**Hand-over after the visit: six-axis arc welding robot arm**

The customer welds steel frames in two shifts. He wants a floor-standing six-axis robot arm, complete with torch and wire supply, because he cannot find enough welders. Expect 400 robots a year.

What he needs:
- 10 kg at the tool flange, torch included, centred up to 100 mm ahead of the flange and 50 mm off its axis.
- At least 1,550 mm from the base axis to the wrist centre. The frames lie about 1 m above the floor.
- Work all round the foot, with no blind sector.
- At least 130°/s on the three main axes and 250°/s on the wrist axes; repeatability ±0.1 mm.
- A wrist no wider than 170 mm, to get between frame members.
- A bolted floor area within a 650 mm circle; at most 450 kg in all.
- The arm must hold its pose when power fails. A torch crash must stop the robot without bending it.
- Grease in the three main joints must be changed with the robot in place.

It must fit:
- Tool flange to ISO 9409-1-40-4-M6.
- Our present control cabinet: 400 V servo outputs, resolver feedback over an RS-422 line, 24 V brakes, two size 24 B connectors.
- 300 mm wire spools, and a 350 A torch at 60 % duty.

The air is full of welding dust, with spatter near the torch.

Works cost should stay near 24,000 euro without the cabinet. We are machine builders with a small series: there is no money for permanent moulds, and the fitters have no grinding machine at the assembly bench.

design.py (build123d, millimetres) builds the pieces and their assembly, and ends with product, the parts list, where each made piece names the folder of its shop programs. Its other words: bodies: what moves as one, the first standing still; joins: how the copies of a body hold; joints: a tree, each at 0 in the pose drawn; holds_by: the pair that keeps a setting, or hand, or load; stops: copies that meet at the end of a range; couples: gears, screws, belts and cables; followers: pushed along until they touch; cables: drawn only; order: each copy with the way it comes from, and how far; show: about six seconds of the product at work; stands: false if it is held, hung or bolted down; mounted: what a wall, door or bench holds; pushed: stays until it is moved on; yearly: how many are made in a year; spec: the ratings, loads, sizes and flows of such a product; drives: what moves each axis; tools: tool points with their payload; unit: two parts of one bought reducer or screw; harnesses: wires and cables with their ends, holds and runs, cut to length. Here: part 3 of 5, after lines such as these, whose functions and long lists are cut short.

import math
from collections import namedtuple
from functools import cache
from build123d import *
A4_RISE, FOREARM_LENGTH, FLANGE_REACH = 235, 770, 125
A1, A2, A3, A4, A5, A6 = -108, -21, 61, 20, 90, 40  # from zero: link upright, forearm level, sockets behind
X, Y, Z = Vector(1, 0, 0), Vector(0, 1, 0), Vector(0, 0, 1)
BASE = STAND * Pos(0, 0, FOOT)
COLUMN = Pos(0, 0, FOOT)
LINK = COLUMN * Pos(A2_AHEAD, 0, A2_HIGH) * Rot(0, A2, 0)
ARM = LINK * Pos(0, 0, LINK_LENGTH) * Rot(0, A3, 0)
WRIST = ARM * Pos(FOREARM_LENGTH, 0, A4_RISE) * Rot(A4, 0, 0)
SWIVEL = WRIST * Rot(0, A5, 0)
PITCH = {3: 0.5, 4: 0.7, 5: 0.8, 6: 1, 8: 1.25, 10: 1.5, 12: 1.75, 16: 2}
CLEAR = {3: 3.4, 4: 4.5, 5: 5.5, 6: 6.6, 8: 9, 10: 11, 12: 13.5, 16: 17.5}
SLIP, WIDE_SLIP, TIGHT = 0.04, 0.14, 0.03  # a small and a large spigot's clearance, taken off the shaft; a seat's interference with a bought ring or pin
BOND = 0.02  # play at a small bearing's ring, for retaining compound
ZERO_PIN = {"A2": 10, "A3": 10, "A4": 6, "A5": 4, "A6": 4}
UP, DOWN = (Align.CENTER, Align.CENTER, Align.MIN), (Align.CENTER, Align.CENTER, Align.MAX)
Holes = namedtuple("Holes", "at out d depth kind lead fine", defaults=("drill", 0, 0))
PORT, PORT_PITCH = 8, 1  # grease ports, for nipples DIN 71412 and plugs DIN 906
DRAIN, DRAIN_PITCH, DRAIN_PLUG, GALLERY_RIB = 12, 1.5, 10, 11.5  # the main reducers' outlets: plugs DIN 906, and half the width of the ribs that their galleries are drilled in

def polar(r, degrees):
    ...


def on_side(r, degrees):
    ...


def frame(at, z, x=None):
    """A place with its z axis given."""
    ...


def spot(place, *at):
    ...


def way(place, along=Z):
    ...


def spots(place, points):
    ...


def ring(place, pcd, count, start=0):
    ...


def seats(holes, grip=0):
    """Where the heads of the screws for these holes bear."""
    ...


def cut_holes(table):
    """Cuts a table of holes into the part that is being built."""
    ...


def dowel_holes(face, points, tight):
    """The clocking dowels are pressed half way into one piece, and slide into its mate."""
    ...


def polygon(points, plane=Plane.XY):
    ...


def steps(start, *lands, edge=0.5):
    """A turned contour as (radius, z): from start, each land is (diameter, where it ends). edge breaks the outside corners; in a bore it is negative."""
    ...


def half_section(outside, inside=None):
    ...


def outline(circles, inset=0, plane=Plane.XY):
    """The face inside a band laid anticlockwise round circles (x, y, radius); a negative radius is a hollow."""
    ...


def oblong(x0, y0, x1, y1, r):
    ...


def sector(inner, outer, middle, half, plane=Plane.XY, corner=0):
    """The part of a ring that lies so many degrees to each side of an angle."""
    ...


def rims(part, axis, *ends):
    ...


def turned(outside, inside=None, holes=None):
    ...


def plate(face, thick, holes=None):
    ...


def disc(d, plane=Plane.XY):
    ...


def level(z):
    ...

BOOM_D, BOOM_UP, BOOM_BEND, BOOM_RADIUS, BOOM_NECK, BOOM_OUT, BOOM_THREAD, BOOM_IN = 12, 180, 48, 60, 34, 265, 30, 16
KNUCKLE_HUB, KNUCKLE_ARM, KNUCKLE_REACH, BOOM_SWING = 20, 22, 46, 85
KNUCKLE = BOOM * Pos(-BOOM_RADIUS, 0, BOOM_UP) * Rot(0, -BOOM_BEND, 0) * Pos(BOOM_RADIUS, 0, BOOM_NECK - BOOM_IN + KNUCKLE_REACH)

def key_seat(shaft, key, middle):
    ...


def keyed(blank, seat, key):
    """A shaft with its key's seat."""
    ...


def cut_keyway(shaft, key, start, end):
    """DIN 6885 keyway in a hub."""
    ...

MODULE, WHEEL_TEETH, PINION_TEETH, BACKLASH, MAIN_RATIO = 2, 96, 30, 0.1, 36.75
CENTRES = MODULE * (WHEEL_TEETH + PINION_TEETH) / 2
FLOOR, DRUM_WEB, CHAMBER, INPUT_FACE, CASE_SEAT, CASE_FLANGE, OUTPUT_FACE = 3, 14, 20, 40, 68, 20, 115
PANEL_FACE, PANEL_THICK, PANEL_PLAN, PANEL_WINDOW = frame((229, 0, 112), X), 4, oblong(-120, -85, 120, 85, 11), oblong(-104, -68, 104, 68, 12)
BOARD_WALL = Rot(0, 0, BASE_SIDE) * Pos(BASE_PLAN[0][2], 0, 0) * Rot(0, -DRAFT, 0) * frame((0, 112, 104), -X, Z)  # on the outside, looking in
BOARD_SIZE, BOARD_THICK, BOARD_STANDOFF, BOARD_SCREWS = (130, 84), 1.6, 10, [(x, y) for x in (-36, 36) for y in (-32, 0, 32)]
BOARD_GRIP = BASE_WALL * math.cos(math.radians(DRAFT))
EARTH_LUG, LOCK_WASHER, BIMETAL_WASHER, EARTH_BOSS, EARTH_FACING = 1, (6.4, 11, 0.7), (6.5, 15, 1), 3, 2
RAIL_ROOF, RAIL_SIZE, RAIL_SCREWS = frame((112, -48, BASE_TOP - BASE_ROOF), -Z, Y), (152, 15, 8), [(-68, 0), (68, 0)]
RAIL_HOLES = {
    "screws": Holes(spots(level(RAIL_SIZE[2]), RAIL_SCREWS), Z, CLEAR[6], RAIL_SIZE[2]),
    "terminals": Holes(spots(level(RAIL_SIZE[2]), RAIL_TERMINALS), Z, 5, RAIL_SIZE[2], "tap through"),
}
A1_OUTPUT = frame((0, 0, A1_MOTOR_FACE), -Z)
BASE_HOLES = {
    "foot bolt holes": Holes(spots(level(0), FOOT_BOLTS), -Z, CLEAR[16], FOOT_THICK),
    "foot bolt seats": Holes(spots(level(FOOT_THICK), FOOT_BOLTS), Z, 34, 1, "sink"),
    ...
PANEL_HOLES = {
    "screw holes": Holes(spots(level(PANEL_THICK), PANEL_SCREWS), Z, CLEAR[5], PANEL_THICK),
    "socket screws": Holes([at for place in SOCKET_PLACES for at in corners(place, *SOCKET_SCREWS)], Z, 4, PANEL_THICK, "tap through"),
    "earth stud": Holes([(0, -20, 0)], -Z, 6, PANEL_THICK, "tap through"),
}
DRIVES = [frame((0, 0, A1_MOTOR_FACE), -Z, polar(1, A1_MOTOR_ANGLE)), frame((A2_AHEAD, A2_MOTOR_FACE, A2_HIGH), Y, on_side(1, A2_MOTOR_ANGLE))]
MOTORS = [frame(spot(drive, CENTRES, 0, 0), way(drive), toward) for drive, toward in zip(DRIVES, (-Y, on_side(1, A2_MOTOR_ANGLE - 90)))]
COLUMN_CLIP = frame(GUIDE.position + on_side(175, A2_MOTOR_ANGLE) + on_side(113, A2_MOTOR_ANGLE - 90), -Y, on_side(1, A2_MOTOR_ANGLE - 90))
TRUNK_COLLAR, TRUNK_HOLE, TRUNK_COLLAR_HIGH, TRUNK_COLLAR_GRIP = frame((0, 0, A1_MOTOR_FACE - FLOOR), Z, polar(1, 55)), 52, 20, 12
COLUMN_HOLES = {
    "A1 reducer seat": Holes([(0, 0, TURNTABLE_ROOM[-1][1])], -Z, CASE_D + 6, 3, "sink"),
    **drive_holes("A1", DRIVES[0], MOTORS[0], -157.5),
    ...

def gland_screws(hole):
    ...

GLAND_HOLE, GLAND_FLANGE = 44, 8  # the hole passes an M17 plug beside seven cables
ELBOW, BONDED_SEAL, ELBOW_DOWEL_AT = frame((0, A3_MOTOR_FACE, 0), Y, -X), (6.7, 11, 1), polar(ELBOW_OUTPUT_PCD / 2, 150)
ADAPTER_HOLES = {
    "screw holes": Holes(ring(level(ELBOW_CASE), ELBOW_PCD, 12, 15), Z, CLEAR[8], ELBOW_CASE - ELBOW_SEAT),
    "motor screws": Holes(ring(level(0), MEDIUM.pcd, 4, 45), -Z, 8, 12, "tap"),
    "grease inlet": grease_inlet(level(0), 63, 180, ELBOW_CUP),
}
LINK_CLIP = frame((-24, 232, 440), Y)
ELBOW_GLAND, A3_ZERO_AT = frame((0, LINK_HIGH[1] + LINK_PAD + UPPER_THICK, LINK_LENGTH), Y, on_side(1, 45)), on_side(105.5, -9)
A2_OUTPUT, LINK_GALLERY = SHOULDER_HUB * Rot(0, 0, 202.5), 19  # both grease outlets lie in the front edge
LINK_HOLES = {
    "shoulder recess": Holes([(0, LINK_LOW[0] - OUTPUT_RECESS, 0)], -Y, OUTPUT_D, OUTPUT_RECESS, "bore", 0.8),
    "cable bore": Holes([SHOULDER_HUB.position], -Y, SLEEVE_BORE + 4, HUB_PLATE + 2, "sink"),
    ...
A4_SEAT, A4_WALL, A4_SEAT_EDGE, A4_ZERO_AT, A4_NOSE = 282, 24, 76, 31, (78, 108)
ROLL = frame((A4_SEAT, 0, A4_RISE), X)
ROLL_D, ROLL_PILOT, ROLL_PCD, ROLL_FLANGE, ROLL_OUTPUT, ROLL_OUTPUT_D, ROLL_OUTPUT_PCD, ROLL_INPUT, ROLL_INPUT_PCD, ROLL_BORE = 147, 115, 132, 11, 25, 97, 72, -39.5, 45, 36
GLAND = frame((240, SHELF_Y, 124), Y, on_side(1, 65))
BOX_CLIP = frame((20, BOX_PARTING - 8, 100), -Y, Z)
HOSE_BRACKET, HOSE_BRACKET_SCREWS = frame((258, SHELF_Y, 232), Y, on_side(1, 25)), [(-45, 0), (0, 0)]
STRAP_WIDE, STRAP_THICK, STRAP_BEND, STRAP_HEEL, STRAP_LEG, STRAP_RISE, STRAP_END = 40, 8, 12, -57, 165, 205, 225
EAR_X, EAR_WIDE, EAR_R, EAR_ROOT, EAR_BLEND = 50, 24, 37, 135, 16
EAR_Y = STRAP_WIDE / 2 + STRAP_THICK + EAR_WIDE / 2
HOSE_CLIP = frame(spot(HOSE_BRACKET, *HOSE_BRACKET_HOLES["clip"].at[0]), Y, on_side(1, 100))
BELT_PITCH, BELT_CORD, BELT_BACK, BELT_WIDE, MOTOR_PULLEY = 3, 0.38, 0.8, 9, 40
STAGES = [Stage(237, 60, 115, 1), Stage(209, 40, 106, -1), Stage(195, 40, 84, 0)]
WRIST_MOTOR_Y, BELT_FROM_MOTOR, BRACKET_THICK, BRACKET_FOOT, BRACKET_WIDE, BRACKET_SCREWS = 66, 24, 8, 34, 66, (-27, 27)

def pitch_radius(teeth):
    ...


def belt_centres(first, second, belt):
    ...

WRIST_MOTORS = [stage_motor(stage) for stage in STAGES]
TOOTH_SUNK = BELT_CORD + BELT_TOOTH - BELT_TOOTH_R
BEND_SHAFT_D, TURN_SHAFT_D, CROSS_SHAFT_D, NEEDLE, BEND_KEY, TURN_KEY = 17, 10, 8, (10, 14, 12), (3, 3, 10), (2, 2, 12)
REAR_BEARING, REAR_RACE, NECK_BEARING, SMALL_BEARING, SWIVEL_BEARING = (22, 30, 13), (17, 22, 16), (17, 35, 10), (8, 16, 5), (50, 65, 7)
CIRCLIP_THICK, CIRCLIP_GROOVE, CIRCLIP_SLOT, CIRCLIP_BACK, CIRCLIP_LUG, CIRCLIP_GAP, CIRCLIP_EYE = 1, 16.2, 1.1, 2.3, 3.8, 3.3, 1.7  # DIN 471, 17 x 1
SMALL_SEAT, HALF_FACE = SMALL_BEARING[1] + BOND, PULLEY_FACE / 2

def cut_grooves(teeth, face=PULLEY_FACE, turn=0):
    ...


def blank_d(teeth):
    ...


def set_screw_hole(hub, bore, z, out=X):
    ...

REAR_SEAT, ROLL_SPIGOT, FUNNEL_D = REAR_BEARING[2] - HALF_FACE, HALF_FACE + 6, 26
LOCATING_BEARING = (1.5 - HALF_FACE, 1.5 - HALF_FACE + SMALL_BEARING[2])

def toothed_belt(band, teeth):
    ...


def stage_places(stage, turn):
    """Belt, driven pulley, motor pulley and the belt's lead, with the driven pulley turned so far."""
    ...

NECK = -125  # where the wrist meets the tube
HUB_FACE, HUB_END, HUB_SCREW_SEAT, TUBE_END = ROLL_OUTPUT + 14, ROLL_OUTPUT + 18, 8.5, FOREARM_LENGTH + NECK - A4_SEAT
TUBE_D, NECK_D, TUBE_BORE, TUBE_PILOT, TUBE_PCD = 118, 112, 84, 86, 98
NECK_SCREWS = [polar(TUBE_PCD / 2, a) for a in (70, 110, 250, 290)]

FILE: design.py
HUB_DOWEL, NECK_DOWEL = [polar(TUBE_PCD / 2, 180)], [polar(TUBE_PCD / 2, 0)]
ROLL_OUTPUT_HOLES = {"face": Holes(ring(level(ROLL_OUTPUT), ROLL_OUTPUT_PCD, 12), Z, 5, 9, "tap")}
ROLL_INPUT_HOLES = {"face": Holes(ring(level(ROLL_INPUT), ROLL_INPUT_PCD, 6), -Z, 4, 6.6, "tap through")}
HUB_OUT = steps(ROLL_OUTPUT - 2, (TUBE_D, HUB_FACE), (TUBE_PILOT - SLIP, HUB_END))
HUB_IN = steps(ROLL_OUTPUT - 2, (ROLL_OUTPUT_D, ROLL_OUTPUT), (48, HUB_END), edge=-0.5)
HUB_HOLES = {
    "output screw holes": Holes(ROLL_OUTPUT_HOLES["face"].at, -Z, CLEAR[5], HUB_END - ROLL_OUTPUT),
    "tube screw holes": Holes(ring(level(ROLL_OUTPUT - 2), TUBE_PCD, 6, 30), -Z, CLEAR[6], HUB_FACE - ROLL_OUTPUT + 2),
    "tube screw seats": Holes(ring(level(ROLL_OUTPUT - 2), TUBE_PCD, 6, 30), -Z, 11, HUB_SCREW_SEAT, "sink"),
    "A4 zero hole": Holes([(TUBE_D / 2, 0, A4_ZERO_AT)], X, ZERO_PIN["A4"], 10, "ream"),
    "dowel": dowel_holes(level(HUB_FACE), HUB_DOWEL, tight=False),
}
TUBE_OUT = [(TUBE_D / 2 - 0.5, HUB_FACE), (TUBE_D / 2, HUB_FACE + 0.5), (TUBE_D / 2, HUB_FACE + 90), (NECK_D / 2, TUBE_END - 0.5), (NECK_D / 2 - 0.5, TUBE_END)]
TUBE_IN = steps(HUB_FACE, (TUBE_PILOT, HUB_FACE + 6), (TUBE_BORE, TUBE_END - 6), (TUBE_PILOT, TUBE_END), edge=-0.9)
TUBE_HOLES = {
    "hub screws": Holes(ring(level(HUB_FACE), TUBE_PCD, 6, 30), -Z, 6, 15, "tap"),
    "hub dowel": dowel_holes(frame((0, 0, HUB_FACE), -Z), HUB_DOWEL, tight=True),
    "wrist screws": Holes(spots(level(TUBE_END), NECK_SCREWS), Z, 6, 14, "tap"),
    "wrist dowel": dowel_holes(level(TUBE_END), NECK_DOWEL, tight=True),
}


def make_roll_reducer_case():
    outside = steps(ROLL_INPUT + 7, (ROLL_PILOT - SLIP, 0), (ROLL_D, ROLL_FLANGE), (ROLL_PILOT, ROLL_OUTPUT - 3))
    inside = steps(ROLL_INPUT + 7, (44.1, -22), (80.1, -7), (44.1, 2), (106.1, 15), (ROLL_OUTPUT_D + 0.1, ROLL_OUTPUT - 3), edge=0)
    return turned(outside, inside, {"flange": Holes(ring(level(0), ROLL_PCD, 12, 15), -Z, CLEAR[5], ROLL_FLANGE)})


def make_roll_reducer_output():
    return turned(steps(2.05, (106, 14.95), (ROLL_OUTPUT_D - SLIP, ROLL_OUTPUT)), steps(2.05, (44.1, ROLL_OUTPUT), edge=0), ROLL_OUTPUT_HOLES)


def make_roll_reducer_input():
    return turned(steps(ROLL_INPUT, (54, ROLL_INPUT + 6.6), (44, -21.95), (80, -7.05), (44, ROLL_OUTPUT), edge=0), steps(ROLL_INPUT, (ROLL_BORE, ROLL_OUTPUT), edge=-0.3), ROLL_INPUT_HOLES)


def make_tube_hub():
    return turned(HUB_OUT, HUB_IN, HUB_HOLES)


def make_forearm_tube():
    return turned(TUBE_OUT, TUBE_IN, TUBE_HOLES)


# ---------------------------------------------------------------- wrist. Gears, shafts and cartridges have z along their axis, from the point where the axes cross
WRIST_PULLEY, WRIST_BELT, WRIST_BELT_AT, WRIST_PULLEY_WIDE, PULLEY_PIN = 32, 88, 57, 12, 24
WRIST_SLACK = 1.5  # of each side belt's length, for its roller to take up
CROSS = WRIST_SLACK / 2 - belt_centres(WRIST_PULLEY, WRIST_PULLEY, WRIST_BELT)
BEND_TEETH, TURN_TEETH, GEAR_BACK, GEAR_PIN, PIN_D, PIN_LENGTH, TUBE_GEAR_BACK = 30, 20, 23, 19, 2, 16, 48
CHEEK_IN, CHEEK_FLOOR, CHEEK_OUT, FLANGE_TOP, CAP_HIGH, CAP_ROOM = 37.5, 46, 57, 49, 12, 9.5
CHEEK, CHEEK_RIM, THROAT, THROAT_ANGLE, THROAT_ROOT = [(0, 0, 55), (CROSS, 0, 38)], 10, -53, 50, 3
CAP_SCREWS = [*(polar(49.5, a) for a in (-105, -35, 35, 105)), *((CROSS + x, y) for x, y in (polar(32.5, a) for a in (125, 235)))]
CARTRIDGE_D, CARTRIDGE_PCD, NECK_SPIGOT, NECK_GRIP, RETAINER_PCD, RETAINER_THICK = 35, 44, 5, 14, 48, 2
# Two circlips locate the bend shaft in the neck bearing, and a shim behind its gear sets the A5 mesh. A shim on the turn shaft's shoulder sets the A6 mesh:
# with that shaft's gear drawn back against the bend shaft, the step between their rear ends is gauged, so neither long length counts
BEND_SHIM, TURN_SHIM = (17, 24, 1), (8, 12, 1)
NECK_SEAT = TUBE_GEAR_BACK + BEND_SHIM[2] + CIRCLIP_THICK
NECK_NOSE, NECK_NOSE_D = CROSS - NECK_SEAT - NECK_BEARING[2], 62
BEND_CASE_D, BEND_PCD, BEND_OUTPUT, BEND_OUTPUT_D, SWIVEL_PCD = 70, 78, 18, 50, 40
SWIVEL_HALF, SWIVEL_FACE, TRUNNION_SEAT, SWIVEL_WEB = 36.5, 50, 27, 5
SWIVEL_SIDE = [(0, 0, 40), *((SWIVEL_FACE - 1, hand * 35, 1) for hand in (-1, 1))]  # its flanks stay clear of the throat while a buffer gives
TURN_PILOT, TURN_PCD, TURN_FLANGE, TURN_OUTPUT, TURN_OUTPUT_D, TURN_OUTPUT_PCD = 50, 64, 6, 82, 44, 17
LEFT, RIGHT, AHEAD = frame((0, 0, 0), Y), frame((0, 0, 0), -Y), frame((0, 0, 0), X)
CROSS_SHAFTS = [Pos(CROSS, 0, 0) * LEFT, Pos(CROSS, 0, 0) * RIGHT, RIGHT]
LONG_SHAFTS = frame((CROSS, 0, 0), -X)
# A roller on an eccentric bush tightens each side belt; a spanner turns and holds the bush by its hexagon.
# It stands in the middle of its throw, and suits a belt from 0.8 shorter to 1.2 longer than its name says
IDLER_BEARING, IDLER_X, IDLER_PUSH, IDLER_OFFSET, IDLER_FOOT, IDLER_HEXAGON = (12, 24, 10), -48, 7.7, 2.5, 6, (13, 2.5)
IDLER = Pos(IDLER_X, pitch_radius(WRIST_PULLEY) + BELT_BACK + IDLER_BEARING[1] / 2 - IDLER_PUSH, CHEEK_FLOOR)
IDLER_NECK = IDLER_FOOT + IDLER_BEARING[2]
IDLER_TOP = IDLER_NECK + IDLER_HEXAGON[1]
IDLER_OUT = steps(0, (IDLER_BEARING[0] - BOND, IDLER_NECK), (IDLER_HEXAGON[0] + 3, IDLER_TOP), edge=0.3)
IDLER_HOLES = {"screw hole": Holes([(-IDLER_OFFSET, 0, IDLER_TOP)], Z, CLEAR[4], IDLER_TOP)}
IDLER_ROOM = IDLER_BEARING[1] + 2 * IDLER_OFFSET + 3
# The throat's two slopes: x runs outward along each. They carry the buffers of A5 and the plugs of the fork's gear room
SLOPES = [frame((THROAT, 0, 0), on_side(1, hand * (90 - THROAT_ANGLE)), on_side(1, hand * (180 - THROAT_ANGLE))) for hand in (1, -1)]
A5_BUFFER, A5_ZERO_AT, A6_ZERO_AT = (15, 10), polar(49, 22), TURN_OUTPUT + 6
ZERO_BLOCK_PLAN, ZERO_BLOCK_FROM, ZERO_BLOCK_HIGH = (28.6, 36, 0, 31), SWIVEL_FACE + TURN_FLANGE, 37
ZERO_BLOCK_HOLES = {
    "screw holes": Holes(spots(level(ZERO_BLOCK_HIGH), [polar(TURN_PCD / 2, a) for a in (-22.5, 22.5)]), Z, 3.2, ZERO_BLOCK_HIGH),
    "A6 zero hole": Holes([(ZERO_BLOCK_PLAN[1], 0, A6_ZERO_AT - ZERO_BLOCK_FROM)], X, ZERO_PIN["A6"], 8, "ream"),
}
LEVEL_PORT = Pos(NECK + 12, 0, 0) * Rot(138, 0, 0) * level(NECK_D / 2)  # the grease in the fork's gear room is checked here
FORK_HOLES = {
    "cartridge bore": Holes([(CROSS, CHEEK_FLOOR, 0)], Y, CARTRIDGE_D, 2 * CHEEK_FLOOR + 1, "bore"),
    "reducer bore": Holes([(0, CHEEK_FLOOR, 0)], Y, BEND_CASE_D, CHEEK_FLOOR - CHEEK_IN + 1, "bore", 0.3),
    "bearing seat": Holes([(0, -CHEEK_FLOOR, 0)], -Y, SWIVEL_BEARING[1] - TIGHT / 2, SWIVEL_BEARING[2], "bore", 0.3),
    "bearing lip": Holes([(0, SWIVEL_BEARING[2] - CHEEK_FLOOR, 0)], -Y, SWIVEL_BEARING[1] - 4, 3, "sink"),
    "reducer screws": Holes(ring(LEFT * level(CHEEK_FLOOR), BEND_PCD, 8), Y, 3, CHEEK_FLOOR - CHEEK_IN, "tap through"),
    **{f"{name} cartridge screws": Holes(ring(place * level(CHEEK_FLOOR), CARTRIDGE_PCD, 4), way(place), 3, 8, "tap") for name, place in zip(("left", "right"), CROSS_SHAFTS)},
    **{f"{name} cap screws": Holes(spots(place * level(CHEEK_OUT), CAP_SCREWS), way(place), 3, 8, "tap") for name, place in (("left", LEFT), ("right", RIGHT))},
    **{f"{name} idler screw": Holes([spot(place * IDLER, -IDLER_OFFSET, 0, 0)], way(place), 4, CHEEK_FLOOR - CHEEK_IN, "tap through") for name, place in (("left", LEFT), ("right", RIGHT))},
    **{f"{name} idler room": Holes([spot(place * IDLER, -IDLER_OFFSET, 0, CHEEK_OUT - CHEEK_FLOOR)], way(place), IDLER_ROOM, CHEEK_OUT - CHEEK_FLOOR, "sink") for name, place in (("left", LEFT), ("right", RIGHT))},
    **{f"slope {k} buffer": Holes(spots(slope, [(38, 0)]), way(slope), 4, 11, "tap") for k, slope in enumerate(SLOPES, 1)},
    **{f"slope {k} grease port": Holes(spots(slope, [(20, 0)]), way(slope), PORT, 8, "tap through", fine=PORT_PITCH) for k, slope in enumerate(SLOPES, 1)},
    "level gallery": Holes([LEVEL_PORT.position], way(LEVEL_PORT), DRAIN - DRAIN_PITCH, NECK_D / 2 - 14),
    "level port": Holes([LEVEL_PORT.position], way(LEVEL_PORT), DRAIN, DRAIN_PLUG + 4, "tap through", fine=DRAIN_PITCH),
    "A5 zero hole": Holes(spots(LEFT * level(CHEEK_OUT), [A5_ZERO_AT]), Y, ZERO_PIN["A5"], CHEEK_OUT - CHEEK_IN, "ream"),
    "neck bearing seat": Holes([(NECK_NOSE, 0, 0)], -X, NECK_BEARING[1], NECK_BEARING[2], "bore", 0.3),
    "gear way": Holes([(CROSS - NECK_SEAT, 0, 0)], -X, 32.4, NECK_SEAT, "sink"),
    "retainer screws": Holes(ring(frame((NECK_NOSE, 0, 0), -X), RETAINER_PCD, 4), -X, 3, 9, "tap"),
    "neck screw holes": Holes(spots(frame((NECK, 0, 0), X), NECK_SCREWS), -X, CLEAR[6], NECK_GRIP),
    "neck dowel": dowel_holes(frame((NECK, 0, 0), -X), NECK_DOWEL, tight=False),
    "neck screw seats": Holes(spots(frame((NECK + NECK_GRIP + 26, 0, 0), X), NECK_SCREWS), X, 11, 26, "sink"),
}

SWIVEL_HOLES = {
    "reducer pocket": Holes([(0, SWIVEL_HALF, 0)], Y, BEND_CASE_D + 2, SWIVEL_HALF - BEND_OUTPUT - 1.5, "sink"),
    "output recess": Holes([(0, BEND_OUTPUT + 1.5, 0)], Y, BEND_OUTPUT_D, 1.5, "bore"),
    "output screw holes": Holes(ring(LEFT * level(BEND_OUTPUT), SWIVEL_PCD, 5, 36), Y, CLEAR[5], SWIVEL_WEB),
    "trunnion seat": Holes([(0, -SWIVEL_HALF, 0)], -Y, SWIVEL_BEARING[0], SWIVEL_HALF - TRUNNION_SEAT, "bore", 0.5),
    "gear room": Holes([(0, -TRUNNION_SEAT, 0)], -Y, 24, TRUNNION_SEAT + 12.5, "sink"),
    "output screw ways": Holes(ring(RIGHT * level(TRUNNION_SEAT), SWIVEL_PCD, 5, 36), -Y, 9.5, TRUNNION_SEAT + BEND_OUTPUT - SWIVEL_WEB, "sink"),
    "trunnion screws": Holes(ring(RIGHT * level(TRUNNION_SEAT), SWIVEL_PCD, 5), -Y, 4, 9, "tap"),
    "reducer recess": Holes([(SWIVEL_FACE, 0, 0)], X, TURN_PILOT, 4.5, "bore", 0.5),
    "nose bore": Holes([(SWIVEL_FACE - 4.5, 0, 0)], X, 23, SWIVEL_FACE - 4.5, "sink"),
    "reducer screws": Holes(ring(AHEAD * level(SWIVEL_FACE), TURN_PCD, 8, 22.5), X, 3, 8, "tap"),
    "A5 zero hole": Holes(spots(LEFT * level(SWIVEL_HALF), [A5_ZERO_AT]), Y, ZERO_PIN["A5"], 6, "ream"),
    **{f"grease port {k}": Holes([on_side(SWIVEL_SIDE[0][2], a)], on_side(1, a), PORT, 29, "tap through", fine=PORT_PITCH) for k, a in enumerate((144, 216), 1)},
}
CAP_HUB_D, CAP_TOP = 24, CAP_HIGH + 4  # a screw shuts the hub's thread, which takes a user's bracket
CAP_HOLES = {
    "hub thread": Holes([(0, 0, CAP_TOP)], Z, 5, CAP_TOP - CAP_ROOM, "tap through"),
    "screw holes": Holes(spots(level(0), CAP_SCREWS), -Z, CLEAR[3], CAP_HIGH),
    "screw seats": Holes(spots(level(CAP_HIGH), CAP_SCREWS), Z, 6, 3.2, "sink"),
    "idler room": Holes([spot(IDLER, -IDLER_OFFSET, 0, -CHEEK_FLOOR)], -Z, IDLER_ROOM, CAP_ROOM + 1, "sink"),
}
RETAINER_D = RETAINER_PCD + 12
RETAINER_HOLES = {"screws": Holes(ring(level(0), RETAINER_PCD, 4), -Z, CLEAR[3], RETAINER_THICK), "bore": Holes([(0, 0, 0)], -Z, NECK_BEARING[1] - 5, RETAINER_THICK)}
CAP_EDGE, CAP_RIM = 1.5, 11
CARTRIDGE_IN = steps(GEAR_BACK, (SMALL_SEAT, GEAR_BACK + SMALL_BEARING[2]), (14, FLANGE_TOP - SMALL_BEARING[2]), (SMALL_SEAT, FLANGE_TOP), edge=-0.3)
CARTRIDGE_OUT = steps(GEAR_BACK, (CARTRIDGE_D - SLIP, CHEEK_FLOOR), (52, FLANGE_TOP))
CARTRIDGE_HOLES = {"screw holes": Holes(ring(level(FLANGE_TOP), CARTRIDGE_PCD, 4), Z, CLEAR[3], FLANGE_TOP - CHEEK_FLOOR)}
TRUNNION_GAP = 0.5  # the A5 reducer alone locates the swivel housing: the trunnion's flange stands clear of the thin bearing, whose ring is bonded where it settles
TRUNNION_OUT = steps(GEAR_BACK, (22, TRUNNION_SEAT), (SWIVEL_BEARING[0] - BOND, CHEEK_FLOOR + TRUNNION_GAP), (54, FLANGE_TOP))
TRUNNION_HOLES = {
    "screw holes": Holes(ring(level(FLANGE_TOP), SWIVEL_PCD, 5), Z, CLEAR[4], FLANGE_TOP - TRUNNION_SEAT),
    "screw seats": Holes(ring(level(FLANGE_TOP), SWIVEL_PCD, 5), Z, 8, 4.5, "sink"),
}
PULLEY_SEAT, SHAFT_END, COLLAR_D = WRIST_BELT_AT - WRIST_PULLEY_WIDE / 2, WRIST_BELT_AT + WRIST_PULLEY_WIDE / 2, 10.5
CROSS_JOURNAL, BEND_JOURNAL = CROSS_SHAFT_D - BOND, BEND_SHAFT_D - BOND
CROSS_SHAFT_OUT = steps(12, (CROSS_JOURNAL, FLANGE_TOP), (COLLAR_D, PULLEY_SEAT), (CROSS_JOURNAL, SHAFT_END), edge=0.3)
BEND_SHAFT_BORE, NEEDLE_SEAT, NEEDLE_WAY = 11, NEEDLE[1] - TIGHT / 2, NEEDLE[1] + 0.2  # the seats are N6
BEND_SHAFT = (GEAR_BACK + 1, FOREARM_LENGTH + CROSS - STAGES[1].x - LOCATING_BEARING[1])
TURN_SHAFT = (9, FOREARM_LENGTH + CROSS - STAGES[2].x + HALF_FACE - 0.5)
TURN_SHOULDER = BEND_SHAFT[1] - TURN_SHIM[2]
RACE_SEAT = FOREARM_LENGTH + CROSS - STAGES[0].x - REAR_SEAT - (REAR_RACE[2] - REAR_BEARING[2]) / 2
CIRCLIPS = [NECK_SEAT - CIRCLIP_THICK, NECK_SEAT + NECK_BEARING[2], RACE_SEAT - CIRCLIP_THICK]
CIRCLIP_GROOVES = [CIRCLIPS[0], CIRCLIPS[1] + CIRCLIP_THICK - CIRCLIP_SLOT, CIRCLIPS[2]]
NEEDLES = [BEND_SHAFT[0], BEND_SHAFT[1] - 100]  # each against a shoulder; the second keeps the turn shaft from whirling at 5500 rpm
BEND_SHAFT_OUT = [*steps(BEND_SHAFT[0], (BEND_JOURNAL, BEND_SHAFT[1] - 2))[:-1], (BEND_JOURNAL / 2 - 0.6, BEND_SHAFT[1])]
BEND_SHAFT_IN = steps(BEND_SHAFT[0], (NEEDLE_SEAT, NEEDLES[0] + NEEDLE[2]), (BEND_SHAFT_BORE, NEEDLES[1]), (NEEDLE_SEAT, NEEDLES[1] + NEEDLE[2]), (NEEDLE_WAY, BEND_SHAFT[1]), edge=0)
BEND_SHAFT_IN[:1] = steps(BEND_SHAFT[0], (NEEDLE_SEAT, NEEDLES[1]), edge=-0.4)[:2]
TURN_SHAFT_OUT = steps(TURN_SHAFT[0], (TURN_SHAFT_D, TURN_SHOULDER), (CROSS_JOURNAL, TURN_SHAFT[1]), edge=0.35)
BEND_KEY_SEAT = key_seat(BEND_SHAFT_D, BEND_KEY, TUBE_GEAR_BACK - 1 - BEND_KEY[2] / 2)
TURN_KEY_SEAT = key_seat(CROSS_SHAFT_D, TURN_KEY, (BEND_SHAFT[1] + SMALL_BEARING[2] + TURN_SHAFT[1]) / 2)
TUBE_GEAR_HOLES = {"set screw": set_screw_hole(28, BEND_SHAFT_D, BEND_KEY_SEAT.position.Z)}  # it bears on the key, behind the needle bearing
BEND_OUTPUT_HOLES = {"face": Holes(ring(level(BEND_OUTPUT), SWIVEL_PCD, 5, 36), -Z, 5, 10.5, "tap")}
TURN_OUTPUT_HOLES = {"face": Holes(ring(level(TURN_OUTPUT), TURN_OUTPUT_PCD, 6), Z, 4, 8, "tap")}
DRIVE_DOWEL, DRIVE_DOWELS = (5, 12), spots(level(TURN_OUTPUT), [polar(17, a) for a in (0, 150)])  # they carry the torque of A6, and the flange goes on one way only

# Tool flange to ISO 9409-1-40-4-M6: 50 across, recess 25 H7, pin 6 H7
TOOL_D, TOOL_PCD, TOOL_RECESS, TOOL_PIN, FLANGE_WEB = 50, 40, 25, (6, 12), 10
FLANGE_OUT = steps(TURN_OUTPUT - 2, (TOOL_D, FLANGE_REACH))
FLANGE_LANDS = (TURN_OUTPUT - 2, (TURN_OUTPUT_D, TURN_OUTPUT), (9, TURN_OUTPUT + FLANGE_WEB), (TOOL_RECESS, FLANGE_REACH))
FLANGE_IN = [*steps(*FLANGE_LANDS, edge=-0.4)[:2], *steps(*FLANGE_LANDS, edge=0)[1:-1], *steps(*FLANGE_LANDS, edge=-0.4)[-2:]]
FLANGE_HOLES = {
    "screw holes": Holes(TURN_OUTPUT_HOLES["face"].at, -Z, CLEAR[4], FLANGE_WEB),
    "tool screws": Holes(ring(level(FLANGE_REACH), TOOL_PCD, 4, 45), Z, 6, 12, "tap"),
    "pin hole": Holes([(TOOL_PCD / 2, 0, FLANGE_REACH)], Z, TOOL_PIN[0], 7, "ream"),
    "dowel holes": Holes(DRIVE_DOWELS, -Z, DRIVE_DOWEL[0] + BOND, DRIVE_DOWEL[1] / 2 + 1, "ream"),
    "A6 zero hole": Holes([(0, TOOL_D / 2, A6_ZERO_AT)], Y, ZERO_PIN["A6"], 7, "ream"),
}


def pin_hole(z, d):
    return Holes([(d / 2, 0, z)], X, PIN_D, d)


CROSS_SHAFT_HOLES = {"gear pin": pin_hole(GEAR_PIN, CROSS_SHAFT_D), "pulley pin": pin_hole(WRIST_BELT_AT, CROSS_SHAFT_D)}
TURN_SHAFT_HOLES = {"gear pin": pin_hole(GEAR_PIN, TURN_SHAFT_D), "end screw": Holes([(0, 0, TURN_SHAFT[1])], Z, 3, 7.5, "tap")}


def make_wrist_fork():
    with BuildPart() as fork:
        extrude(outline(CHEEK, plane=Plane.XZ), amount=CHEEK_OUT, both=True)
        add(AHEAD * turned(FORK_NECK))
        for slope in SLOPES:  # the room that the swivel housing sweeps is milled all over
            extrude(slope * outline(oblong(-CHEEK_IN, 0, CHEEK_IN, 120, THROAT_ROOT), plane=Plane.YZ), amount=120, both=True, mode=Mode.SUBTRACT)
        for place in (LEFT, RIGHT):
            extrude(outline(CHEEK, CHEEK_RIM, Plane(place * level(CHEEK_FLOOR))), amount=20, mode=Mode.SUBTRACT)
        cut_holes(FORK_HOLES)
    return fork.part


FORK_NECK = steps(NECK_NOSE, (NECK_NOSE_D, NECK - NECK_SPIGOT), (TUBE_PILOT - WIDE_SLIP, NECK), (NECK_D, -45), edge=0)


def make_wrist_cap():
    with BuildPart() as cap:
        extrude(outline(CHEEK), amount=CAP_HIGH)
        chamfer(rims(cap, Axis.Z, -1), CAP_EDGE)
        Cylinder(CAP_HUB_D / 2, CAP_TOP, align=UP)
        extrude(outline(CHEEK, CAP_RIM), amount=CAP_ROOM, mode=Mode.SUBTRACT)
        cut_holes(CAP_HOLES)
    return cap.part


def make_swivel_housing():
    with BuildPart() as swivel:
        extrude(outline(SWIVEL_SIDE, plane=Plane.XZ), amount=SWIVEL_HALF, both=True)
        cut_holes(SWIVEL_HOLES)
    return swivel.part


def make_bearing_cartridge():
    return turned(CARTRIDGE_OUT, CARTRIDGE_IN, CARTRIDGE_HOLES)


def make_trunnion():
    return turned(TRUNNION_OUT, CARTRIDGE_IN, TRUNNION_HOLES)


def make_cross_shaft():
    return turned(CROSS_SHAFT_OUT, None, CROSS_SHAFT_HOLES)


def make_bend_shaft():
    with BuildPart() as shaft:
        revolve(half_section(BEND_SHAFT_OUT, BEND_SHAFT_IN), Axis.Z)
        with BuildSketch(*(Plane.XY.offset(z) for z in CIRCLIP_GROOVES)):
            Circle(BEND_SHAFT_D)
            Circle(CIRCLIP_GROOVE / 2, mode=Mode.SUBTRACT)
        extrude(amount=CIRCLIP_SLOT, mode=Mode.SUBTRACT)
    return keyed(shaft.part, BEND_KEY_SEAT, BEND_KEY)


def make_turn_shaft():
    return keyed(turned(TURN_SHAFT_OUT, None, TURN_SHAFT_HOLES), TURN_KEY_SEAT, TURN_KEY)


def make_needle_bearing(bore, d, wide):
    return turned(steps(0, (d, wide), edge=0.6), steps(0, (bore + SLIP, wide), edge=0))


def make_needle_race(bore, d, wide):
    return turned(steps(0, (d, wide), edge=0.8), steps(0, (bore, wide), edge=0))


def make_circlip(thick, groove, back, lug, gap, eye):
    inner, aside = groove / 2, gap / 2 + eye
    with BuildPart() as clip:
        with BuildSketch():
            with Locations((0, 0.2 * back)):
                Circle(inner + 0.8 * back)
            Rectangle(2 * (aside + eye), 2 * inner, align=(Align.CENTER, Align.MAX))
            Circle(inner + lug, mode=Mode.INTERSECT)
            Circle(inner, mode=Mode.SUBTRACT)
            Rectangle(gap, 2 * inner, align=(Align.CENTER, Align.MAX), mode=Mode.SUBTRACT)
            with Locations(*((x, -math.sqrt((inner + lug - eye) ** 2 - aside**2)) for x in (-aside, aside))):
                Circle(eye / 2, mode=Mode.SUBTRACT)
        extrude(amount=thick)
    return clip.part


def make_zero_block():
    return plate(sector(*ZERO_BLOCK_PLAN), ZERO_BLOCK_HIGH, ZERO_BLOCK_HOLES)


def make_wrist_buffer():
    return turned([*shank(4, 10), *steps(0, A5_BUFFER)])


def make_idler_bush():
    with BuildPart() as bush:
        hexagon(IDLER_HEXAGON[0], 0, IDLER_TOP)
        revolve(half_section(IDLER_OUT), Axis.Z, mode=Mode.INTERSECT)
        cut_holes(IDLER_HOLES)
    return bush.part


def make_wrist_belt():
    """Round a pulley at the origin and one on +x, and under the roller."""
    r = pitch_radius(WRIST_PULLEY)
    band = [(0, 0, r), (-CROSS, 0, r), (IDLER_X - CROSS, IDLER.position.Y, -IDLER_BEARING[1] / 2 - BELT_BACK)]
    cord = outline(band).outer_wire()
    first = cord.param_at_point((0, -r, 0))
    shares = [(first + k / WRIST_BELT) % 1 for k in range(WRIST_BELT)]
    return toothed_belt(band, [cord @ share + Z.cross(cord % share) * TOOTH_SUNK for share in shares])


def make_bearing_retainer():
    return plate(disc(RETAINER_D), RETAINER_THICK, RETAINER_HOLES)


def make_mitre_gear(teeth, bore):
    """Module 1, straight teeth of 20 degrees; a gap lies on +x."""
    cone = teeth / math.sqrt(2)
    toe = 1 - (5 if teeth == BEND_TEETH else 4) / cone
    on_back = lambda rise, k=1: (k * (teeth / 2 + rise / math.sqrt(2)), k * (teeth / 2 - rise / math.sqrt(2)))
    on_tube = bore == BEND_SHAFT_D
    hub, nose, back = (28, 22, TUBE_GEAR_BACK) if on_tube else (PIN_LENGTH, COLLAR_D if bore == CROSS_SHAFT_D else 15, GEAR_BACK)
    front, heel = on_back(-1.4, toe), on_back(-1.4)
    pressure = math.radians(20)
    involute = lambda a: math.tan(a) - a

    def flank(rise, hand, k):
        r = cone + rise
        half = (math.pi / 2 + 0.12) / (2 * cone) - involute(pressure) + involute(math.acos(min(cone * math.cos(pressure) / r, 1)))
        x, z = on_back(r * math.cos(half) - cone, k)
        return x, hand * k * r * math.sin(half), z

    def gap(k):
        sides = [Edge.make_three_point_arc(*(flank(rise, hand, k) for rise in (-1.25, 0, 1.1))) for hand in (-1, 1)]
        return Wire([sides[0], Edge.make_line(flank(1.1, -1, k), flank(1.1, 1, k)), sides[1], Edge.make_line(flank(-1.25, 1, k), flank(-1.25, -1, k))])

    with BuildPart() as gear:
        blank = [front, on_back(1, toe), on_back(1), heel, (hub / 2, heel[1] + 0.5), (hub / 2, back - 1), (nose / 2, back - 1), (nose / 2, back)]
        revolve(half_section(blank, [(bore / 2, front[1]), (bore / 2, back)]), Axis.Z)
        with PolarLocations(0, teeth):
            add(Solid.make_loft([gap(toe - 0.03), gap(1.03)], ruled=True), mode=Mode.SUBTRACT)
        if on_tube:
            cut_keyway(bore, BEND_KEY, 0, back)
        cut_holes(TUBE_GEAR_HOLES if on_tube else {"pin": pin_hole(GEAR_PIN, hub)})
    return gear.part


def make_wrist_pulley(flanged):
    d, half = blank_d(WRIST_PULLEY), WRIST_PULLEY_WIDE / 2
    lands = ((d + 3.5, 1 - half), (d, half - 1), (d + 3.5, half)) if flanged else ((d, half),)
    with BuildPart() as pulley:
        revolve(half_section(steps(-half, *lands, edge=0), steps(-half, (CROSS_SHAFT_D, half), edge=0)), Axis.Z)
        cut_grooves(WRIST_PULLEY, WRIST_PULLEY_WIDE - 2 * flanged, 0 if flanged else math.degrees(WRIST_SLACK / 2 / pitch_radius(WRIST_PULLEY)))
        cut_holes({"pin": Holes([(d / 2, 0, 0)], X, PIN_D + 0.01, d)})
    return pulley.part


def make_bend_reducer_case():
    outside = steps(BEND_OUTPUT + 2.5, (BEND_CASE_D - SLIP, CHEEK_FLOOR), (86, FLANGE_TOP), edge=0.3)
    inside = steps(BEND_OUTPUT + 2.5, (BEND_OUTPUT_D + 0.1, 24), (58.1, 32), (51, 44), (COLLAR_D + 0.1, FLANGE_TOP), edge=0)
    return turned(outside, inside, {"flange": Holes(ring(level(FLANGE_TOP), BEND_PCD, 8), Z, CLEAR[3], FLANGE_TOP - CHEEK_FLOOR)})


def make_bend_reducer_output():
    outside = steps(BEND_OUTPUT, (BEND_OUTPUT_D - SLIP, 24.05), (58, 31.95), (50.8, 43.5), edge=0)
    return turned(outside, [(0, BEND_OUTPUT), (0, 33), (24.5, 33), (24.5, 43.5)], BEND_OUTPUT_HOLES)


def make_bend_reducer_input():
    return turned(steps(33.05, (COLLAR_D, 36), (48.9, 43.95), (COLLAR_D, PULLEY_SEAT), (CROSS_SHAFT_D, SHAFT_END), edge=0.3), None, {"pin": CROSS_SHAFT_HOLES["pulley pin"]})


def make_turn_reducer_case():
    outside = steps(GEAR_BACK + 1, (22, SWIVEL_FACE - 4), (TURN_PILOT - SLIP, SWIVEL_FACE), (72, SWIVEL_FACE + TURN_FLANGE), (57, TURN_OUTPUT - 3))
    inside = steps(GEAR_BACK + 1, (COLLAR_D + 0.1, 52), (43.4, 68), (50.1, 76), (TURN_OUTPUT_D + 0.1, TURN_OUTPUT - 3), edge=0)
    return turned(outside, inside, {"flange": Holes(ring(level(SWIVEL_FACE), TURN_PCD, 8, 22.5), -Z, CLEAR[3], TURN_FLANGE)})


def make_turn_reducer_output():
    outside = steps(52.5, (43.2, 68.05), (50, 75.95), (TURN_OUTPUT_D - SLIP, TURN_OUTPUT), edge=0)
    dowels = Holes(DRIVE_DOWELS, Z, DRIVE_DOWEL[0] - TIGHT, DRIVE_DOWEL[1] / 2, "ream")
    return turned(outside, [(20.8, 52.5), (20.8, 67), (0, 67), (0, TURN_OUTPUT)], {**TURN_OUTPUT_HOLES, "dowels": dowels})


def make_turn_reducer_input():
    return turned(steps(12, (CROSS_SHAFT_D, GEAR_BACK), (COLLAR_D, 52.05), (41.5, 59), (COLLAR_D, 66.95), edge=0.3), None, {"pin": CROSS_SHAFT_HOLES["gear pin"]})


def make_tool_flange():
    return turned(FLANGE_OUT, FLANGE_IN, FLANGE_HOLES)


# ---------------------------------------------------------------- torch and holder: z runs from the flange's face, the torch lies on +x
HAND = SWIVEL * Rot(A6, 0, 0) * frame((0, 0, 0), X, -Z)
TOOL = HAND * level(FLANGE_REACH)
CLUTCH_LENGTH, HOLDER_TOP, HOLDER_SEAT, HOLDER_WIDE, HOLDER_JAW, HOLDER_SLIT, TORCH_LEAN = 50, 96, 82, 52, 11, 2, 15
TORCH = Pos(143, 0, 83) * Rot(0, -TORCH_LEAN, 0)
TORCH_D, BUSH_D, TORCH_BACK, TORCH_STRAIGHT, TORCH_BEND, TORCH_RADIUS, TORCH_NOZZLE = 28, 34, -140, 110, 45, 80, 80
TORCH_END = Pos(-TORCH_RADIUS, 0, TORCH_STRAIGHT) * Rot(0, -TORCH_BEND, 0) * Pos(TORCH_RADIUS, 0, 0)
# The clutch's plate sits on a sprung seat; in a crash it tips about the ball, and its switch stops the robot
CLUTCH_D, CLUTCH_CASE, CLUTCH_PLATE, CLUTCH_BALL, CLUTCH_BALL_R, CLUTCH_GRIP, CLUTCH_PCD, CLUTCH_TIP, CLUTCH_PIN = 62, 34, 39, 27, 11, 10, 36, 8, (26, 4)
CLUTCH_HOLES = {
    "screw holes": Holes(ring(level(0), TOOL_PCD, 4, 45), -Z, CLEAR[6], CLUTCH_GRIP),
    "screw ways": Holes(ring(level(CLUTCH_LENGTH), TOOL_PCD, 4, 45), Z, 11, CLUTCH_LENGTH - CLUTCH_GRIP, "sink"),
    "pin hole": Holes([(TOOL_PCD / 2, 0, 0)], -Z, TOOL_PIN[0] + BOND, 8, "ream"),
}
CLUTCH_PLATE_HOLES = {"holder screws": Holes(ring(level(CLUTCH_LENGTH), CLUTCH_PCD, 4), Z, 5, CLUTCH_LENGTH - CLUTCH_PLATE, "tap through")}
# The torch goes in one way only: a pin in the holder takes a notch in the bush, and bush, body and neck meet on flats
TORCH_PIN, TORCH_PIN_AT, TORCH_FLAT, TORCH_NECK_D = (5, 20), -22, 1.5, 20
on_jaw = lambda x, z, r: (spot(TORCH, x, 0, z).X, spot(TORCH, x, 0, z).Z, r)
HOLDER_SIDE = [(-23, CLUTCH_LENGTH + 4, 4), (74, CLUTCH_LENGTH + 4, 4), on_jaw(-52, -HOLDER_JAW - 11, -11), on_jaw(38, 3 - HOLDER_JAW, 3), on_jaw(38, HOLDER_JAW - 3, 3), on_jaw(-58, HOLDER_JAW + 11, -11), (52, HOLDER_TOP - 8, 8), (-17, HOLDER_TOP - 10, 10)]
HOLDER_HOLES = {
    "clutch recess": Holes([(0, 0, CLUTCH_LENGTH)], -Z, TOOL_RECESS, 5, "bore", 0.5),
    "clutch pin": Holes([(CLUTCH_PIN[0], 0, CLUTCH_LENGTH)], -Z, CLUTCH_PIN[1] + BOND, 6, "ream"),
    "screw holes": Holes(CLUTCH_PLATE_HOLES["holder screws"].at, -Z, CLEAR[5], HOLDER_SEAT - CLUTCH_LENGTH),
    "screw seats": Holes(ring(level(HOLDER_TOP), CLUTCH_PCD, 4), Z, 10, HOLDER_TOP - HOLDER_SEAT, "sink"),
    "torch pin": Holes([spot(TORCH, TORCH_PIN_AT, 0, HOLDER_JAW)], way(TORCH), TORCH_PIN[0] - TIGHT, 2 * HOLDER_JAW, "ream"),
    "torch bore": Holes([spot(TORCH, 0, 0, HOLDER_JAW)], way(TORCH), BUSH_D, 2 * HOLDER_JAW + 1, "bore"),
    "pinch screw hole": Holes([spot(TORCH, 28, HOLDER_WIDE / 2, 0)], Y, CLEAR[6], (HOLDER_WIDE - HOLDER_SLIT) / 2, "sink"),
    "pinch thread": Holes([spot(TORCH, 28, -HOLDER_WIDE / 2, 0)], -Y, 6, (HOLDER_WIDE - HOLDER_SLIT) / 2, "tap through"),
}
BUSH_OUT = steps(-45, (46, -HOLDER_JAW), (BUSH_D, HOLDER_JAW + 25))


def make_clutch_case():
    with BuildPart() as case:
        revolve(half_section(steps(-4, (TOOL_RECESS - SLIP, 0), (CLUTCH_D, CLUTCH_CASE))), Axis.Z)
        with Locations((0, 0, CLUTCH_BALL)):
            Sphere(CLUTCH_BALL_R + 0.1, mode=Mode.SUBTRACT)
        cut_holes(CLUTCH_HOLES)
    return case.part


def make_clutch_plate():
    with BuildPart() as seat:
        revolve(half_section(steps(CLUTCH_BALL, (14, CLUTCH_PLATE), (CLUTCH_D, CLUTCH_LENGTH), (TOOL_RECESS - SLIP, CLUTCH_LENGTH + 4))), Axis.Z)
        with Locations((0, 0, CLUTCH_BALL)):
            Sphere(CLUTCH_BALL_R)
        with Locations((CLUTCH_PIN[0], 0, CLUTCH_LENGTH)):
            Cylinder(CLUTCH_PIN[1] / 2, 5, align=UP)
        cut_holes({"screw ways": CLUTCH_HOLES["screw ways"], **CLUTCH_PLATE_HOLES})
    return seat.part


def make_torch_holder():
    with BuildPart() as holder:
        extrude(outline(HOLDER_SIDE, plane=Plane.XZ), amount=HOLDER_WIDE / 2, both=True)
        with Locations(TORCH * Pos(30, 0, 0)):
            Box(40, HOLDER_SLIT, 30, mode=Mode.SUBTRACT)
        cut_holes(HOLDER_HOLES)
    return holder.part


def flatted(d, z):
    """The section of a round seat with its flat."""
    return disc(d, Plane.XY.offset(z)).split(Plane.YZ.offset(TORCH_FLAT - d / 2))


def make_insulating_bush():
    with BuildPart() as bush:
        revolve(half_section(BUSH_OUT), Axis.Z)
        extrude(flatted(TORCH_D, 0), amount=50, both=True, mode=Mode.SUBTRACT)
        with BuildSketch(Plane.XY.offset(-HOLDER_JAW)):
            with Locations((TORCH_PIN_AT - 2, 0)):
                SlotCenterToCenter(5, TORCH_PIN[0] + BOND)
        extrude(amount=-10, mode=Mode.SUBTRACT)
    return bush.part


def make_torch_body():
    with BuildPart() as body:
        revolve(half_section(steps(TORCH_BACK, (36, -110), (42, -45), edge=1.5)), Axis.Z)
        extrude(flatted(TORCH_D, -45), amount=105, dir=Z)
        chamfer(rims(body, Axis.Z, -1), 1)
        extrude(flatted(TORCH_NECK_D, 40), amount=20, dir=Z, mode=Mode.SUBTRACT)
    return body.part


def make_torch_neck():
    with BuildPart() as neck:
        extrude(flatted(TORCH_NECK_D, 40), amount=20, dir=Z)
        extrude(disc(TORCH_NECK_D, Plane.XY.offset(60)), amount=TORCH_STRAIGHT - 60)
        revolve(disc(TORCH_NECK_D, Plane.XY.offset(TORCH_STRAIGHT)), Axis((-TORCH_RADIUS, 0, TORCH_STRAIGHT), -Y), TORCH_BEND)
        add(TORCH_END * turned([(10, 0), (10, 15), (12.5, 15), (12.5, 60), (9, TORCH_NOZZLE)], [(0, 0), (0, TORCH_NOZZLE - 2), (3, TORCH_NOZZLE - 2), (3, 50), (7.5, 50), (7.5, TORCH_NOZZLE)]))
    return neck.part


# ---------------------------------------------------------------- standard parts
CAP_HEAD = {3: (5.5, 2.5), 4: (7, 3), 5: (8.5, 4), 6: (10, 5), 8: (13, 6), 10: (16, 8), 12: (18, 10)}  # ISO 4762: head, key
BUTTON_HEAD = {3: (5.7, 1.65, 2), 4: (7.6, 2.2, 2.5), 5: (9.5, 2.75, 3), 8: (14, 4.4, 5)}  # ISO 7380: head, height, key
CLIP_BAND, CLIP_TAB, CLIP_POST, CLIP_POST_D = 2.5, 2, 70, 16
TRUNK_D, BRANCH_D, HOSE_D, HOSE_GUIDE, BOOM_NUT = 28, 22, 35, 42, (BOOM_D, 18, 10.8)
STANDOFF_HOLES = {"thread": Holes([(0, 0, 0)], -Z, 3, BOARD_STANDOFF, "tap through")}


def hexagon(across, start, high, mode=Mode.ADD):
    extrude(polygon([polar(across / math.sqrt(3), 60 * k) for k in range(6)], Plane.XY.offset(start)), amount=high, mode=mode)


def shank(d, length):
    return [(d / 2 - PITCH[d] / 2, -length), (d / 2, PITCH[d] / 2 - length), (d / 2, 0)]


@cache
def make_cap_screw(d, length):
    head, key = CAP_HEAD[d]
    with BuildPart() as screw:
        revolve(half_section([*shank(d, length), (head / 2, 0), (head / 2, 0.9 * d), (head / 2 - 0.1 * d, d)]), Axis.Z)
        hexagon(key, 0.45 * d, d, Mode.SUBTRACT)
    return screw.part


@cache
def make_button_screw(d, length):
    head, high, key = BUTTON_HEAD[d]
    with BuildPart() as screw:
        revolve(half_section([*shank(d, length), (head / 2, 0), (head / 2, 0.15 * high), (0.45 * head, 0.4 * high), (0.22 * head, high)]), Axis.Z)
        hexagon(key, 0.4 * high, high, Mode.SUBTRACT)
    return screw.part


def make_set_screw(d=4, length=5):
    with BuildPart() as screw:
        revolve(half_section(shank(d, length)), Axis.Z)
        hexagon(d / 2, -d / 2, d / 2, Mode.SUBTRACT)
    return screw.part


def make_hexagon_part(d, length, across, high, top=None):
    """A bolt, nipple, plug or cartridge: thread, hexagon, and what is turned above it."""
    with BuildPart() as piece:
        revolve(half_section(shank(d, length)), Axis.Z)
        hexagon(across, 0, high)
        if top:
            revolve(half_section(steps(high, *top, edge=1)), Axis.Z)
    return piece.part


@cache
def make_ring(bore, d, high):
    return turned(steps(0, (d, high), edge=0), steps(0, (bore, high), edge=0))


def make_pin(d, length):
    return turned(steps(0, (d, length), edge=d / 12))


def make_diamond_pin(d, length, head, shank=None):
    """Its head locates along x only. The shank is a press fit in a hole of the head's size; with a thinner one the pin stands on its shoulder."""
    with BuildPart() as pin:
        revolve(half_section(steps(0, (d, head), (shank or d + TIGHT, length))), Axis.Z)
        with BuildSketch():
            Circle(d)
            Polygon((0.7 * d, 0), (0, 0.4 * d), (-0.7 * d, 0), (0, -0.4 * d), align=None, mode=Mode.SUBTRACT)
        extrude(amount=head, mode=Mode.SUBTRACT)
    return pin.part


def make_inner_ring(bore, d, wide):
    return make_ring(bore, bore + 0.32 * (d - bore), wide)


def make_outer_ring(bore, d, wide):
    """With the balls and shields."""
    inner, shield = bore + 0.32 * (d - bore) + 0.1, d - 0.32 * (d - bore)
    return turned(steps(0, (d, wide), edge=0), steps(0, (shield, 0.3), (inner, wide - 0.3), (shield, wide), edge=0))


def make_shaft_seal(bore, d, wide):
    return turned(steps(0, (d, wide), edge=0.3), [(bore / 2 + 1, 0), (bore / 2, wide - 2), (bore / 2 + 2, wide - 1), (bore / 2 + 2.5, 1.5), (d / 2 - 1.5, 1.5), (d / 2 - 1.5, wide)])


def make_o_ring(bore, cord):
    with BuildPart() as seal:
        Torus((bore + cord) / 2, cord / 2)
    return seal.part


def make_grommet(hole, wall, bore):
    return turned(steps(-4, (hole + 5, 0), (hole, wall), (hole + 10, wall + 4), edge=1), steps(-4, (bore, wall + 4), edge=-2.5))


def make_cable_gland(hole, bundle):
    """Its two halves close round the laid cables; the insert's holes, one a cable, are drawn as one"""
    screws = gland_screws(hole)
    with BuildPart() as gland:
        extrude(outline([(*screws[0], 8), (0, -1, hole / 2 + 4), (*screws[1], 8), (0, 1, hole / 2 + 4)]), amount=GLAND_FLANGE)
        revolve(half_section(steps(-4, (hole - 0.4, 30), edge=1.5)), Axis.Z)
        Hole(bundle / 2)
        cut_holes({"screws": Holes(spots(level(0), screws), -Z, CLEAR[5], GLAND_FLANGE)})
    return gland.part


def make_eye_bolt(d):
    length, bore, outside = {10: (17, 25, 45), 16: (27, 35, 63)}[d]  # DIN 580
    with BuildPart() as eye:
        revolve(half_section([*shank(d, length), (bore / 2, 0), (bore / 2, 0.4 * d), (0.7 * d, 0.8 * d)]), Axis.Z)
        with Locations(frame((0, 0, outside / 2), Y)):
            Torus((outside + bore) / 4, (outside - bore) / 4)
    return eye.part


def clip_centre(d):
    return d / 2 + 12, 0, d / 2 + CLIP_BAND


def make_clip(d):
    with BuildPart() as clip:
        with Locations((d / 4 + 2, 0, 0)):
            Box(d / 2 + 20, 15, CLIP_TAB, align=UP)
        with Locations(frame(clip_centre(d), Y)):
            Cylinder(d / 2 + CLIP_BAND - 0.1, 18)
            Cylinder(d / 2, 18, mode=Mode.SUBTRACT)
        Hole(CLEAR[6] / 2)
    return clip.part


def make_clip_post():
    return make_ring(CLEAR[6], CLIP_POST_D, CLIP_POST)


def make_nut(d, across, high):
    with BuildPart() as nut:
        hexagon(across, 0, high)
        Hole(d / 2)
    return nut.part


def make_lock_nut():
    with BuildPart() as nut:
        hexagon(10, 0, 5.2)
        Cylinder(4.5, 7, align=UP)
        Hole(3)
    return nut.part


# ---------------------------------------------------------------- where things stand
MAIN = [COLUMN * drive for drive in DRIVES]
MAIN_MOTORS = [COLUMN * motor for motor in MOTORS]
MAIN_ROTORS = [drive * Pos(CENTRES, 0, 0) * Rot(0, 0, 180 / PINION_TEETH) for drive in MAIN]
MAIN_OUTPUTS = [BASE * A1_OUTPUT, LINK * A2_OUTPUT * level(-OUTPUT_FACE)]
ELBOW_DRIVE, ROLL_DRIVE = ARM * ELBOW, ARM * ROLL
SMALL_MOTORS = [ARM * motor for motor in WRIST_MOTORS]
*STAGE_PLACES, BELT_LEADS = zip(*map(stage_places, STAGES, (0, 90, A4 - 180 / TURN_TEETH)))
BELTS, DRIVEN, DRIVERS = ([ARM * place for place in places] for places in STAGE_PLACES)
SMALL_ROTORS = [pulley * level(-BELT_FROM_MOTOR) for pulley in DRIVERS]
TUBE = WRIST * frame((A4_SEAT - FOREARM_LENGTH, 0, 0), X)
SHAFTS = [WRIST * place for place in CROSS_SHAFTS]
BEND_LINE = WRIST * LONG_SHAFTS * Rot(0, 0, 180 / BEND_TEETH)
TURN_LINE = WRIST * LONG_SHAFTS * Rot(0, 0, 180 / TURN_TEETH)
TURN_INPUT = SWIVEL * AHEAD * Rot(0, 0, 180 / TURN_TEETH)
PULLEY_SHAFTS = [*SHAFTS, WRIST * LEFT]
SMALL_BEARINGS = [*(shaft * level(z) for shaft in SHAFTS for z in (GEAR_BACK, FLANGE_TOP - SMALL_BEARING[2])), DRIVEN[1] * level(LOCATING_BEARING[0])]

PANEL, BOARD = BASE * PANEL_FACE, BASE * BOARD_WALL * level(BOARD_GRIP + BOARD_STANDOFF)
CLIP_POSTS = [*(BASE * frame(at, -Z, -Vector(at)) for at in BASE_HOLES["clip posts"].at), COLUMN * COLUMN_CLIP, ARM * BOX_CLIP]
TRUNK_GLAND, BRANCH_GLANDS = COLUMN * TRUNK_COLLAR * level(TRUNK_COLLAR_HIGH), [ARM * GLAND, LINK * ELBOW_GLAND]
BOW_BUSH = ARM * HOSE_BRACKET * Pos(EAR_X, EAR_Y, STRAP_RISE)
BOOM_ROD = KNUCKLE * level(KNUCKLE_REACH - BOOM_IN)
BOOM_CLIP = BOOM_ROD * frame((0, 0, BOOM_OUT - 20), X, -Y) * Pos(-Vector(clip_centre(BOOM_D)))
CLIPS = [*(post * level(CLIP_POST) for post in CLIP_POSTS), LINK * LINK_CLIP, ARM * HOSE_CLIP, BOOM_CLIP * Rot(0, 180, 40)]
# The lugs lie on the rail in the base, on a bimetal washer in the link arm, and on a toothed washer at the panel
RAIL = BASE * RAIL_ROOF * level(EARTH_BOSS)
TERMINALS = [RAIL * at for at in seats(RAIL_HOLES["terminals"])]
LINK_EARTH, PANEL_EARTH = LINK * seats(LINK_HOLES["earth screws"])[0], PANEL * seats(PANEL_HOLES["earth stud"])[0]
LINK_LUG, PANEL_LUG = LINK_EARTH * level(BIMETAL_WASHER[2]), PANEL_EARTH * level(LOCK_WASHER[2])
IDLERS = [WRIST * place * IDLER for place in (LEFT, RIGHT)]
INLETS = [place * seats(port)[0] for place, port in ((COLUMN, COLUMN_HOLES["A1 grease inlet"]), (COLUMN, COLUMN_HOLES["A2 grease inlet"]), (ELBOW_DRIVE, ADAPTER_HOLES["grease inlet"]))]
# Each of the wrist's two gear rooms is a third full of semi-fluid gear grease NLGI 00, and has a plug to fill it and one to drain it
WRIST_PORTS = [place * seats(table[name.format(k)], -0.5)[0] for place, table, name in ((WRIST, FORK_HOLES, "slope {} grease port"), (SWIVEL, SWIVEL_HOLES, "grease port {}")) for k in (1, 2)]
